We keep getting asked for a one-well tissue culture plate with a lid: a clear, shallow tray with a single open well, sold sterile and thrown away after one use. Cell labs want a big flat floor that cells stick to and can be seen through: at least 85 cm2 flat. It should hold 50 mL with 5 mm to spare below the rim. Plan on 500,000 a year. I'd like it ready to pack for about 50 US cents, and under 40 g empty, because labs pay for their waste by weight.

It has to run on the same nests, readers and robots as microplates. That fixes the footprint at 127.76 x 85.48 mm within 0.25, corner radii 1.6 to 4.8, a flange 2.41 mm high within 0.38 with a ledge at least 1.27 wide, the rim 14.35 mm up within 0.25, and the underside of the floor at least 1 mm off the bench. Short stretches of the flange may be broken or higher if they keep 12.7 mm away from the corners. Grippers squeeze the middle of the short ends or of the long sides with up to 20 N. Their jaws reach 6.5 mm up and mustn't touch the lid, and the lid shouldn't stick out past the footprint. It has to come off and go on with one gloved hand, one way round only, let air in and keep falling dust out. People stack six full plates, which mustn't slide off each other or choke the air. Expect days at 37 °C in a damp incubator, ethanol wipes and gamma sterilising, but no autoclave.

We're a normal labware firm: moulding and thermoforming, a toolroom, machining, welding, printing and a clean room. Outside we can get sheet, film, die cutting, rubber parts, surface treatment and sterilising.

## Design

## What the brief fixes, and the loads

The footprint, flange and rim height are given. What remains free is how the width is shared between well, wall and lid, and how the lid sits, breathes and stacks.

- **Gripper:** 20 N. I design for 26 N, a margin of 1.3.
- **Full plate:** 35 g of plastic and 50 g of liquid, so 0.085 x 9.81 = 0.83 N.
- **Stack of six:** the bottom lid carries five full plates, 5 x 0.83 = 4.2 N. With the lid's own 0.15 N, the rim below carries 4.3 N.

## Sharing out 85.48 mm

The lid must pass over the wall and stay inside the footprint. The body is 82.3 mm wide; 0.9 mm of clearance and two 1 mm skirts bring the lid to 85.2 mm. The ledge left on the long sides is 1.59 mm, of which 1.29 mm is flat beside the corner blend.

Inside, the well floor is 120.5 x 80 mm, or 96.4 cm2. Taking off the 0.3 mm blend at its edge leaves 119.9 x 79.4 mm, or 95.2 cm2 flat.

| Question | Chosen | Alternative | Why it loses |
|---|---|---|---|
| Outer form | one wall with a low flange | well inside a second, full-height wall | a 2 mm slot and a 1.1 mm wall on each side take about 12 cm2 of floor and add about 4 g, for nothing that the brief asks |
| Holding the lid | its own weight | snap fit | a snap tighter than 0.19 N lifts an empty base with the lid |
| Air | gap under the lid, open downwards | filter window | adds a bought part and a joining step, against the 50 cents |
| One way round | ribs on the short ends | one cut corner | would also work, but the ribs leave the well a plain rectangle |
| Plastic | medical polystyrene | polycarbonate or cyclic olefin | both are clear but dearer, and their heat resistance isn't needed without an autoclave |
| Process | injection moulding | thermoforming | one formed sheet can't carry the lid's spacers below and ridges above, which cross each other |

## A floor that is flat, clear and off the bench

The floor is 1.2 mm thick with its top at 3.5 mm, so its underside stands 2.3 mm up. The well is 10.85 mm deep. 50 mL over about 96.5 cm2 stands 5.2 mm deep and leaves 5.7 mm.

Mass limits the thickness. Making the floor and the lid panel 1.5 mm would add about 3.0 g and 4.5 g, taking 35 g to over 42 g.

The wall thins from 1.1 mm at the floor to 0.8 mm at the rim, because it is drafted 0.5° outside and 1° inside.

## Flange, grips and gate

The flange is cored from below, leaving a roof and an outer lip of 1.2 mm. In the middle of each short end it rises to a grip pad 22 mm wide and 6.1 mm high, so that fingers and jaws have more than 2.41 mm to hold. The pads are cored too.

A moulding gate leaves a stub, and none may stand outside the footprint. A notch 9 mm wide and 1.5 mm deep in front of the left pad takes the gate. It starts 22.7 mm from the corner, clear of the 12.7 mm zone. The right end has a matching notch. A small pip, 0.3 mm high, stands on the ledge near each corner; the flange there is 2.71 mm high, within its tolerance.

## A lid that drops on, breathes and knows its front

Eight spacers under the ceiling rest on the rim and hold a 0.35 mm gap over it. Air then runs down between skirt and wall, where the gap is 0.45 to 0.5 mm with the lid centred. The skirt covers 7 mm of the wall, so the only opening faces down.

The skirt's edge sits 7.3 mm above the bench, clear of the 6.5 mm jaws. A 0.5 mm chamfer in its mouth catches a lid set down about 1 mm off centre. Each spacer continues down the skirt as a sloping guide, which centres the lid to about 0.26 mm a side.

Each short wall carries a rib 1.6 mm wide, 30.5 mm in front of the centre line. It stands out 1 mm, and the lid has a channel for it. The ends have room for this: 122.8 + 2 x (1 rib + 0.4 gap + 1 skirt) = 127.6 mm. Turned round, the lid catches on both ribs about 6 mm too high and lies visibly tilted. The ribs end 0.5 mm below the rim, so the skirt finds the rim first.

## Stacking without closing the vent

Eight ridges, 1 mm high, stand on the lid. Twelve gussets in the foot of the next base stand outside them on the lid's edge. Eight of these face the ridges with 0.7 mm of play; the other four, nearer the corners, only support. The ridges reach past the 0.5 mm chamfer on the gussets and clear the flange's 1.21 mm deep core.

At the short ends the gussets meet only about 0.2 mm of flat lid, so I let the eight on the long sides carry everything, 0.52 N each. Two of them overhang each long-side spacer by 9.5 and 25 mm: 0.52 x 34.5 = 18 N·mm. On the skirt alone, taken as 1 x 8.5 mm upright, that is 18 / 12 = 1.5 MPa. At the rim, 4.3 N on the four long-side contacts of 1 x 0.43 mm gives 2.5 MPa. Both are small for polystyrene.

## Two mouldings, two straight-pull tools

| Piece | Material | Process | What it asks of the shape |
|---|---|---|---|
| Base | PS medical, clear | injection moulding | no undercuts; polished insert for the well; ejection on the flange's ledge, away from floor and rim; 2 mm wide gate at the back of the left notch |
| Lid | PS medical, clear | injection moulding | even 1.1 mm panel and 1 mm skirt; drafted ribs; gate under the edge of the back skirt, where it adds no width |

At 500,000 a year, two polished tools are justified. From the base's gate to the farthest corner of the rim the melt runs about 145 mm, some 120 times the floor's thickness. An easy-flow grade should manage that; the toolmaker must confirm it.

No parts are bought. Resin, packs, surface treatment and sterilising are.

## From press to pack

1. Mould both pieces, trim the gates and cool them flat.
2. Inspect for specks, haze, flash and warp.
3. Plasma-treat the open base so that cells attach.
4. Turn the lid so that channels and ribs match, and lower it on.
5. Print the lot, pack and gamma-sterilise.

## Check against the brief

| Target | Verdict |
|---|---|
| Footprint and corners | met: 127.76 x 85.48 mm, R2 |
| Flange and ledge | met at nominal size: 2.41 mm, 2.71 over the pips; flat ledge 1.29 mm or wider, only 0.02 mm over the limit, so to be measured on first mouldings; the notches and the 6.1 mm pads are short stretches clear of the corners |
| Rim; floor off the bench | met: 14.35 mm; 2.3 mm |
| 85 cm2 flat | met: 95.2 cm2 |
| 50 mL with 5 mm spare | met: 5.7 mm |
| Cells stick, clear view | to be tested after treatment, with floor flatness |
| One hand, one way round | one way round met: reversed, it doesn't seat; a dry lid lifts at 0.15 N, one wet with condensate is to be tested |
| Air in, dust out | gap and cover as designed; gas exchange and evaporation to be tested |
| Jaws clear of the lid | met: 7.3 mm against 6.5, with the lid's gate trimmed |
| Lid inside the footprint | missed at the ends of its play: inside when centred, but pushed and twisted it overhangs by up to about 0.3 mm |
| 20 N grip | to be tested at 26 N; estimated give 0.1 mm at the pads, 0.4 mm at the long sides |
| Six full plates | met for strength and vent gap; each plate can shift about 1 mm a side on the one below, lid play included |
| Under 40 g | met: 35 g |
| 37 °C, damp, ethanol wipes, gamma | suits polystyrene; clarity after gamma to be tested |
| 500,000 a year | suits moulding; cavities to be set with the toolmaker |
| 50 cents | not costed; served by two mouldings, one common plastic, straight-pull tools and no seal or filter |

The lid's overhang is the price of a loose fit with a 1 mm skirt, and it lies above the jaws. Before release, the body with its ribs, the well and the lid must be drawn in on every side by more than that 0.3 mm; 0.5 mm would still leave 93.2 cm2 of flat floor. To be worked out with it is how the smaller lid leans on the base when it's set down beside the well, and its path from there back onto the rim. The model doesn't have this change yet: it still has all of them at the sizes given above. The long sides are the softer grip because their flange is low and narrow. Nothing seals, so a tipped plate leaks. Solvents and autoclaves are ruled out.

design.py (build123d, millimetres) builds the pieces and their assembly, and ends with product, the parts list, where each made piece names the folder of its shop programs. Its other words: bodies: what moves as one, the first standing still; joints: a tree, each at 0 in the pose drawn; after: joints that move first; loose: taken away before the rest moves; stops: copies that meet at the end of a range; order: each copy with the way it comes from, and how far; show: about six seconds of the product at work; yearly: how many are made in a year; spec: the ratings, loads, sizes and flows of such a product; turn: leaves its place by turning.

FILE: design.py
"""One-well tissue culture plate with a loose, vented, keyed lid: two mouldings in clear polystyrene."""
import math

from build123d import *


# Base: faces for nests and grippers
FOOT_L, FOOT_W, FOOT_R = 127.76, 85.48, 2
HEIGHT = 14.35
FLANGE_H, PAD_H = 2.41, 6.1  # the short and medium heights of ANSI/SLAS 3
BODY_L, BODY_W, BODY_R = 122.8, 82.3, 3

# Both pieces
BLEND = 0.3  # inside corners
EDGE = 0.2  # round on rim and ridges
LEAD_IN = 0.5  # chamfer in the mouths of skirt and foot
RIB_W = 0.8  # gussets and ridges

# Base: well and flange
WALL = 1.2  # floor, ledges and lips
DRAFT, INNER_DRAFT = 0.5, 1
WELL_L, WELL_W, WELL_R = 120.5, 80, 1.8  # 96 cm2 of floor
FLOOR_Z = 3.5  # top of the floor
PAD_W, PAD_R = 22, 0.8
NOTCH_W, NOTCH_D, NOTCH_R = 9, 1.5, 0.5  # in front of each pad
KEY_Y, KEY_W, KEY_OUT = -30.5, 1.6, 1
GUSSET_X = 50.5
STACK_X, STACK_Y = 35, 25  # the gussets that take the ridges of the lid beneath
STACK_PLAY = 0.7  # a side
PIP_X, PIP_Y, PIP_D, PIP_H, PIP_DRAFT = 62.7, 38, 1, 0.3, 10

# Lid
LID_L, LID_W, LID_H, LID_R = 125.7, 85.2, 8.5, 4  # SBS lid: inside the footprint, 0.9 over the body
SKIRT, PANEL = 1, 1.1
LID_DRAFT = 1
LID_EDGE = 0.8
KEY_PLAY = 0.4  # a side, at the skirt's edge
VENT = 0.35  # gap over the rim
SPACER_X, SPACER_Y, SPACER_L, SPACER_W = 25.5, 19, 6, 1
GUIDE_H, GUIDE_SLOPE = 4.5, 4
GUIDE_PLAY = 0.25  # a side, at the rim
RIDGE_Y, SIDE_RIDGE_L, END_RIDGE_L = 37, 26.5, 19
RIDGE_H = 1  # reaches past the lead-in of the foot above

RIM_L, RIM_W = (size - 2 * HEIGHT * math.tan(math.radians(DRAFT)) for size in (BODY_L, BODY_W))
NOTCH_X, NOTCH_Y = FOOT_L / 2 - NOTCH_D, -(PAD_W + NOTCH_W) / 2  # middle of a notch's back
KEY_X = BODY_L / 2 + KEY_OUT - KEY_W / 2  # centre of the key's round nose
KEY_H = HEIGHT - LEAD_IN  # the rim centres the skirt before the keys enter
SOCKET_X, SOCKET_Y = NOTCH_X - WALL, RIDGE_Y + RIB_W / 2 + STACK_PLAY  # noses of the gussets
RIDGE_X = SOCKET_X - STACK_PLAY - RIB_W / 2
CEILING = LID_H - PANEL
SEAT_Z = HEIGHT + VENT - CEILING  # the skirt's edge when the lid is on

PARK_X, PARK_Y, PARK_TURN = 46, 48, -15
RESTS = [Vector(-20.8, RIM_W / 2, HEIGHT), Vector(RIM_L / 2, 0.3, HEIGHT), Vector(114.3, 73.2, 0)]


def four(x, y):
    """Four places, symmetric about both axes."""
    return GridLocations(2 * x, 2 * y, 2, 2)


def faces_at(piece, z):
    """The level faces at height z."""
    return piece.faces().filter_by(Plane.XY).filter_by_position(Axis.Z, z - 0.01, z + 0.01)


def make_base():
    """The tray, standing on z = 0."""
    notches = Locations((-FOOT_L / 2, NOTCH_Y), (FOOT_L / 2, NOTCH_Y))
    with BuildPart() as base:
        # Wall
        with BuildSketch():
            RectangleRounded(BODY_L, BODY_W, BODY_R)
        extrude(amount=HEIGHT, taper=DRAFT)

        # Flange all round, with a notch in front of each grip pad; the pad forms the notch's rear side
        with BuildSketch() as foot:
            RectangleRounded(FOOT_L, FOOT_W, FOOT_R)
            with notches, Locations((0, WALL)):
                Rectangle(2 * NOTCH_D, NOTCH_W + 2 * WALL, mode=Mode.SUBTRACT)
            fillet(foot.vertices().filter_by_position(Axis.Y, NOTCH_Y - NOTCH_W, NOTCH_Y), NOTCH_R)
        extrude(amount=FLANGE_H, taper=DRAFT)
        fillet(faces_at(base, FLANGE_H)[0].inner_wires()[0].edges(), BLEND)

        # A key rib with a domed top on each short end
        with BuildPart() as keys:
            with BuildSketch(), Locations((0, KEY_Y)):
                SlotCenterToCenter(2 * KEY_X, KEY_W)
            extrude(amount=KEY_H, taper=DRAFT)
            fillet(faces_at(keys, KEY_H).edges(), LEAD_IN)

        # Grip pads, and a pip near each corner
        with BuildSketch():
            RectangleRounded(FOOT_L, PAD_W, PAD_R)
        extrude(amount=PAD_H, taper=DRAFT)
        fillet(faces_at(base, PAD_H).edges().sort_by_distance((0, 0, PAD_H))[:2], BLEND)
        with BuildSketch(Plane.XY.offset(FLANGE_H)), four(PIP_X, PIP_Y):
            Circle(PIP_D / 2)
        extrude(amount=PIP_H, taper=PIP_DRAFT)

        # Well. Cells attach only once its floor is plasma-treated; that and gamma sterilising are done outside the shop
        with BuildSketch(Plane.XY.offset(FLOOR_Z)):
            RectangleRounded(WELL_L, WELL_W, WELL_R)
        extrude(amount=HEIGHT, taper=-INNER_DRAFT, mode=Mode.SUBTRACT)
        fillet(faces_at(base, FLOOR_Z).edges(), BLEND)
        fillet(faces_at(base, HEIGHT).edges(), EDGE)

        # Flange cored from below, with a chamfered mouth
        with BuildSketch():
            RectangleRounded(FOOT_L - 2 * WALL, FOOT_W - 2 * WALL, FOOT_R - WALL)
            with notches:
                RectangleRounded(2 * (NOTCH_D + WALL), NOTCH_W + 2 * WALL, WALL, mode=Mode.SUBTRACT)
        extrude(amount=FLANGE_H - WALL, taper=INNER_DRAFT, mode=Mode.SUBTRACT)
        fillet(faces_at(base, FLANGE_H - WALL).edges(), BLEND)
        chamfer(faces_at(base, 0)[0].inner_wires()[0].edges(), LEAD_IN)

        # Hollow under the floor, which keeps it off the bench
        with BuildSketch():
            RectangleRounded(WELL_L, WELL_W, WELL_R)
        extrude(amount=FLOOR_Z - WALL, taper=INNER_DRAFT, mode=Mode.SUBTRACT)
        fillet(faces_at(base, FLOOR_Z - WALL).edges(), BLEND)

        # Grip pads cored from below
        with BuildSketch():
            Rectangle(FOOT_L - 2 * WALL, PAD_W - 2 * WALL)
            Rectangle(BODY_L, PAD_W, mode=Mode.SUBTRACT)
        extrude(amount=PAD_H - WALL, taper=INNER_DRAFT, mode=Mode.SUBTRACT)
        fillet(faces_at(base, PAD_H - WALL).edges(), BLEND)

        # Gussets in the foot: in a stack they stand on the lid beneath, and their chamfered noses take its ridges
        with BuildPart() as gussets:
            with BuildSketch(Plane.XY.offset(FLOOR_Z - WALL)):
                for x in (STACK_X, GUSSET_X):
                    with GridLocations(2 * x, 0, 2, 1):
                        Rectangle(RIB_W, FOOT_W - WALL / 2)
                with GridLocations(0, 2 * STACK_Y, 1, 2):
                    Rectangle(FOOT_L - WALL / 2, RIB_W)
                Rectangle(2 * SOCKET_X, 2 * SOCKET_Y, mode=Mode.SUBTRACT)
            extrude(amount=WALL - FLOOR_Z, taper=INNER_DRAFT)
            chamfer([sole.edges().sort_by_distance((0, 0, 0)).filter_by(lambda edge: edge.length < RIB_W)[0]
                     for sole in faces_at(gussets, 0)], LEAD_IN)
    return base.part


def make_lid():
    """The lid, with the skirt's edge on z = 0."""
    channel = KEY_W + 2 * KEY_PLAY
    with BuildPart() as lid:
        # Panel and skirt, with a channel for each key rib: the lid seats one way round only
        with BuildSketch():
            RectangleRounded(LID_L, LID_W, LID_R)
            with Locations((0, KEY_Y)):
                SlotCenterToCenter(2 * KEY_X, channel + 2 * SKIRT)
        extrude(amount=LID_H, taper=LID_DRAFT)
        fillet(faces_at(lid, LID_H).edges(), LID_EDGE)
        with BuildSketch() as mouth:
            RectangleRounded(LID_L - 2 * SKIRT, LID_W - 2 * SKIRT, LID_R - SKIRT)
            with Locations((0, KEY_Y)):
                SlotCenterToCenter(2 * KEY_X, channel)
            fillet(mouth.vertices().filter_by(lambda corner: abs(corner.Y - KEY_Y) < channel), SKIRT)
        extrude(amount=CEILING, taper=LID_DRAFT, mode=Mode.SUBTRACT)
        fillet(faces_at(lid, CEILING).edges(), BLEND)
        chamfer(faces_at(lid, 0)[0].inner_wires()[0].edges(), LEAD_IN)

        # Eight spacers rest on the rim and leave the vent gap; each runs on down the skirt as a sloping guide
        with BuildPart():
            with BuildSketch(Plane.XY.offset(CEILING)):
                with four(SPACER_X, (LID_W - SKIRT - SPACER_L) / 2):
                    Rectangle(SPACER_W, SPACER_L)
                with four((LID_L - SKIRT - SPACER_L) / 2, SPACER_Y):
                    Rectangle(SPACER_L, SPACER_W)
            extrude(amount=-GUIDE_H, taper=LID_DRAFT)
            with BuildSketch(Plane.XY.offset(CEILING - VENT)):
                Rectangle(RIM_L + 2 * GUIDE_PLAY, RIM_W + 2 * GUIDE_PLAY)
            extrude(amount=-GUIDE_H, taper=-GUIDE_SLOPE, mode=Mode.SUBTRACT)

        # Eight stacking ridges
        with BuildSketch(Plane.XY.offset(LID_H)):
            with four(SPACER_X, RIDGE_Y):
                SlotOverall(SIDE_RIDGE_L, RIB_W)
            with four(RIDGE_X, SPACER_Y):
                SlotOverall(END_RIDGE_L, RIB_W, rotation=90)
        extrude(amount=RIDGE_H, taper=LID_DRAFT)
        fillet(faces_at(lid, LID_H + RIDGE_H).edges(), EDGE)
    return lid.part


def parked():
    normal = (RESTS[1] - RESTS[0]).cross(RESTS[2] - RESTS[0])
    centre = Axis((PARK_X, PARK_Y, 0), (0, 0, 1)).intersect(Plane(RESTS[0], z_dir=normal))
    return Plane(centre, Vector(0, 1, 0).rotate(Axis.Z, PARK_TURN).cross(normal), normal)


def way_home(park):
    level = Plane.XY.offset(SEAT_Z)
    axis = (park.x_dir - level.x_dir).cross(park.z_dir - level.z_dir).normalized()
    angle = axis.cross(park.x_dir).get_signed_angle(axis.cross(level.x_dir), axis)
    move = level.origin - park.origin
    drop = -move.dot(axis) / axis.Z
    chord = move + Vector(0, 0, drop)
    pivot = park.origin + chord / 2 + axis.cross(chord) / (2 * math.tan(math.radians(angle / 2)))
    return list(pivot), list(axis), angle, drop


PARK = parked()
PIVOT, ABOUT, SWING, DROP = way_home(PARK)
LID_GRIP = list(PARK.from_local_coords((0, -LID_W / 2, LID_H / 2)))
PAD_GRIP = [FOOT_L / 2, 0, PAD_H / 2]
SIDE_GRIP = [0, -FOOT_W / 2, FLANGE_H / 2]  # a nest leaves the long sides open
LID_WEIGHT, BASE_WEIGHT = 0.15, 0.19  # N, empty

if __name__ == "__main__":
    assembly = Compound(children=[
        Location() * make_base(),  # Base-1
        Location(PARK) * make_lid(),  # Lid-1
    ])

product = {
    "name": "One-well tissue culture plate with lid",
    "yearly": 500000,
    "pieces": {
        "Base": {"folder": "base", "material": "PS medical", "finish": "clear"},
        "Lid": {"folder": "lid", "material": "PS medical", "finish": "clear"},
    },
    "bodies": {"base": ["Base-1"], "lid": ["Lid-1"]},
    "joints": [{"name": "lid", "type": "turn-slide", "on": "base", "moves": "lid", "loose": True,
                "at": PIVOT, "axis": [0, 0, 1], "about": ABOUT,
                "range": {"turn": [0, SWING], "slide": [-DROP, 0]}, "after": {"lid.turn": SWING}}],
    "stops": [{"joint": "lid.slide", "at": -DROP, "between": ["Lid-1", "Base-1"]}],
    "order": [{"put": ["Base-1"]}, {"put": ["Lid-1"], "from": [0, 0, 1], "travel": 30}],
    "show": [{"move": {"lid.turn": SWING}, "seconds": 1.5}, {"move": {"lid.slide": -DROP}, "seconds": 1},
             {"move": {"lid.slide": -DROP}, "seconds": 1},
             {"move": {"lid.slide": 0}, "seconds": 1}, {"move": {"lid.turn": 0}, "seconds": 1.5}],
    "spec": {
        # The two notches lie 22 from the corners, clear of the 12.7 zones by which nests locate a plate
        "mates": [["Base-1", "SBS plate"], ["Base-1", "SBS top"], ["Lid-1", "SBS lid"]],
        # The well holds culture media, the lid meets only condensate, and ethanol is a wipe outside
        "wetted": ["Base-1", "Lid-1"], "meets": ["water", "ethanol"], "grams": 35,
        "range_c": [-20, 80],
        "loads": [{"on": "Base-1", "newtons": 26, "way": [-1, 0, 0], "at": PAD_GRIP},
                  {"on": "Base-1", "newtons": 26, "way": [0, 1, 0], "at": SIDE_GRIP}],
        "acts": [
            {"act": "plate lid off", "joint": "lid.slide", "from": -DROP, "to": 0, "grip": "Lid-1", "at": LID_GRIP, "hold": "Base-1",
             "by": [["Lid-1", "Base-1"]], "curve": [[-DROP, LID_WEIGHT], [0, LID_WEIGHT]], "source": "worked"},
            {"act": "park lid", "joint": "lid.turn", "from": SWING, "to": 0, "grip": "Lid-1", "at": LID_GRIP, "hold": "Base-1",
             "by": [], "curve": [[SWING, -0.03], [0, -0.05]], "source": "worked"},
            {"act": "fetch lid", "joint": "lid.turn", "from": 0, "to": SWING, "grip": "Lid-1", "at": LID_GRIP, "hold": "Base-1",
             "by": [], "curve": [[0, 0.05], [SWING, 0.03]], "source": "worked"},
            {"act": "plate lid on", "joint": "lid.slide", "from": 0, "to": -DROP, "grip": "Lid-1", "at": LID_GRIP, "hold": "Base-1",
             "by": [["Lid-1", "Base-1"]], "curve": [[0, -LID_WEIGHT], [-DROP, -LID_WEIGHT]], "source": "worked"},
            {"act": "lift", "mate": "bench", "from": 0, "to": 50, "grip": "Base-1", "at": PAD_GRIP,
             "by": [], "curve": [[0, BASE_WEIGHT + LID_WEIGHT], [50, BASE_WEIGHT + LID_WEIGHT]], "source": "worked"},
            {"act": "plate in nest", "mate": "SBS nest", "from": 0, "to": 5, "grip": "Base-1", "at": SIDE_GRIP,
             "by": ["the nest's spring"], "curve": [[0, 0], [2, 4], [5, 2]], "source": "guessed within the usual 1 to 25 N"},
            {"act": "stack", "mate": "lid of another plate", "from": 0, "to": 10, "grip": "Base-1", "at": PAD_GRIP,
             "by": [], "curve": [[0, -BASE_WEIGHT - LID_WEIGHT], [10, -BASE_WEIGHT - LID_WEIGHT]], "source": "worked"},
        ],
    },
}
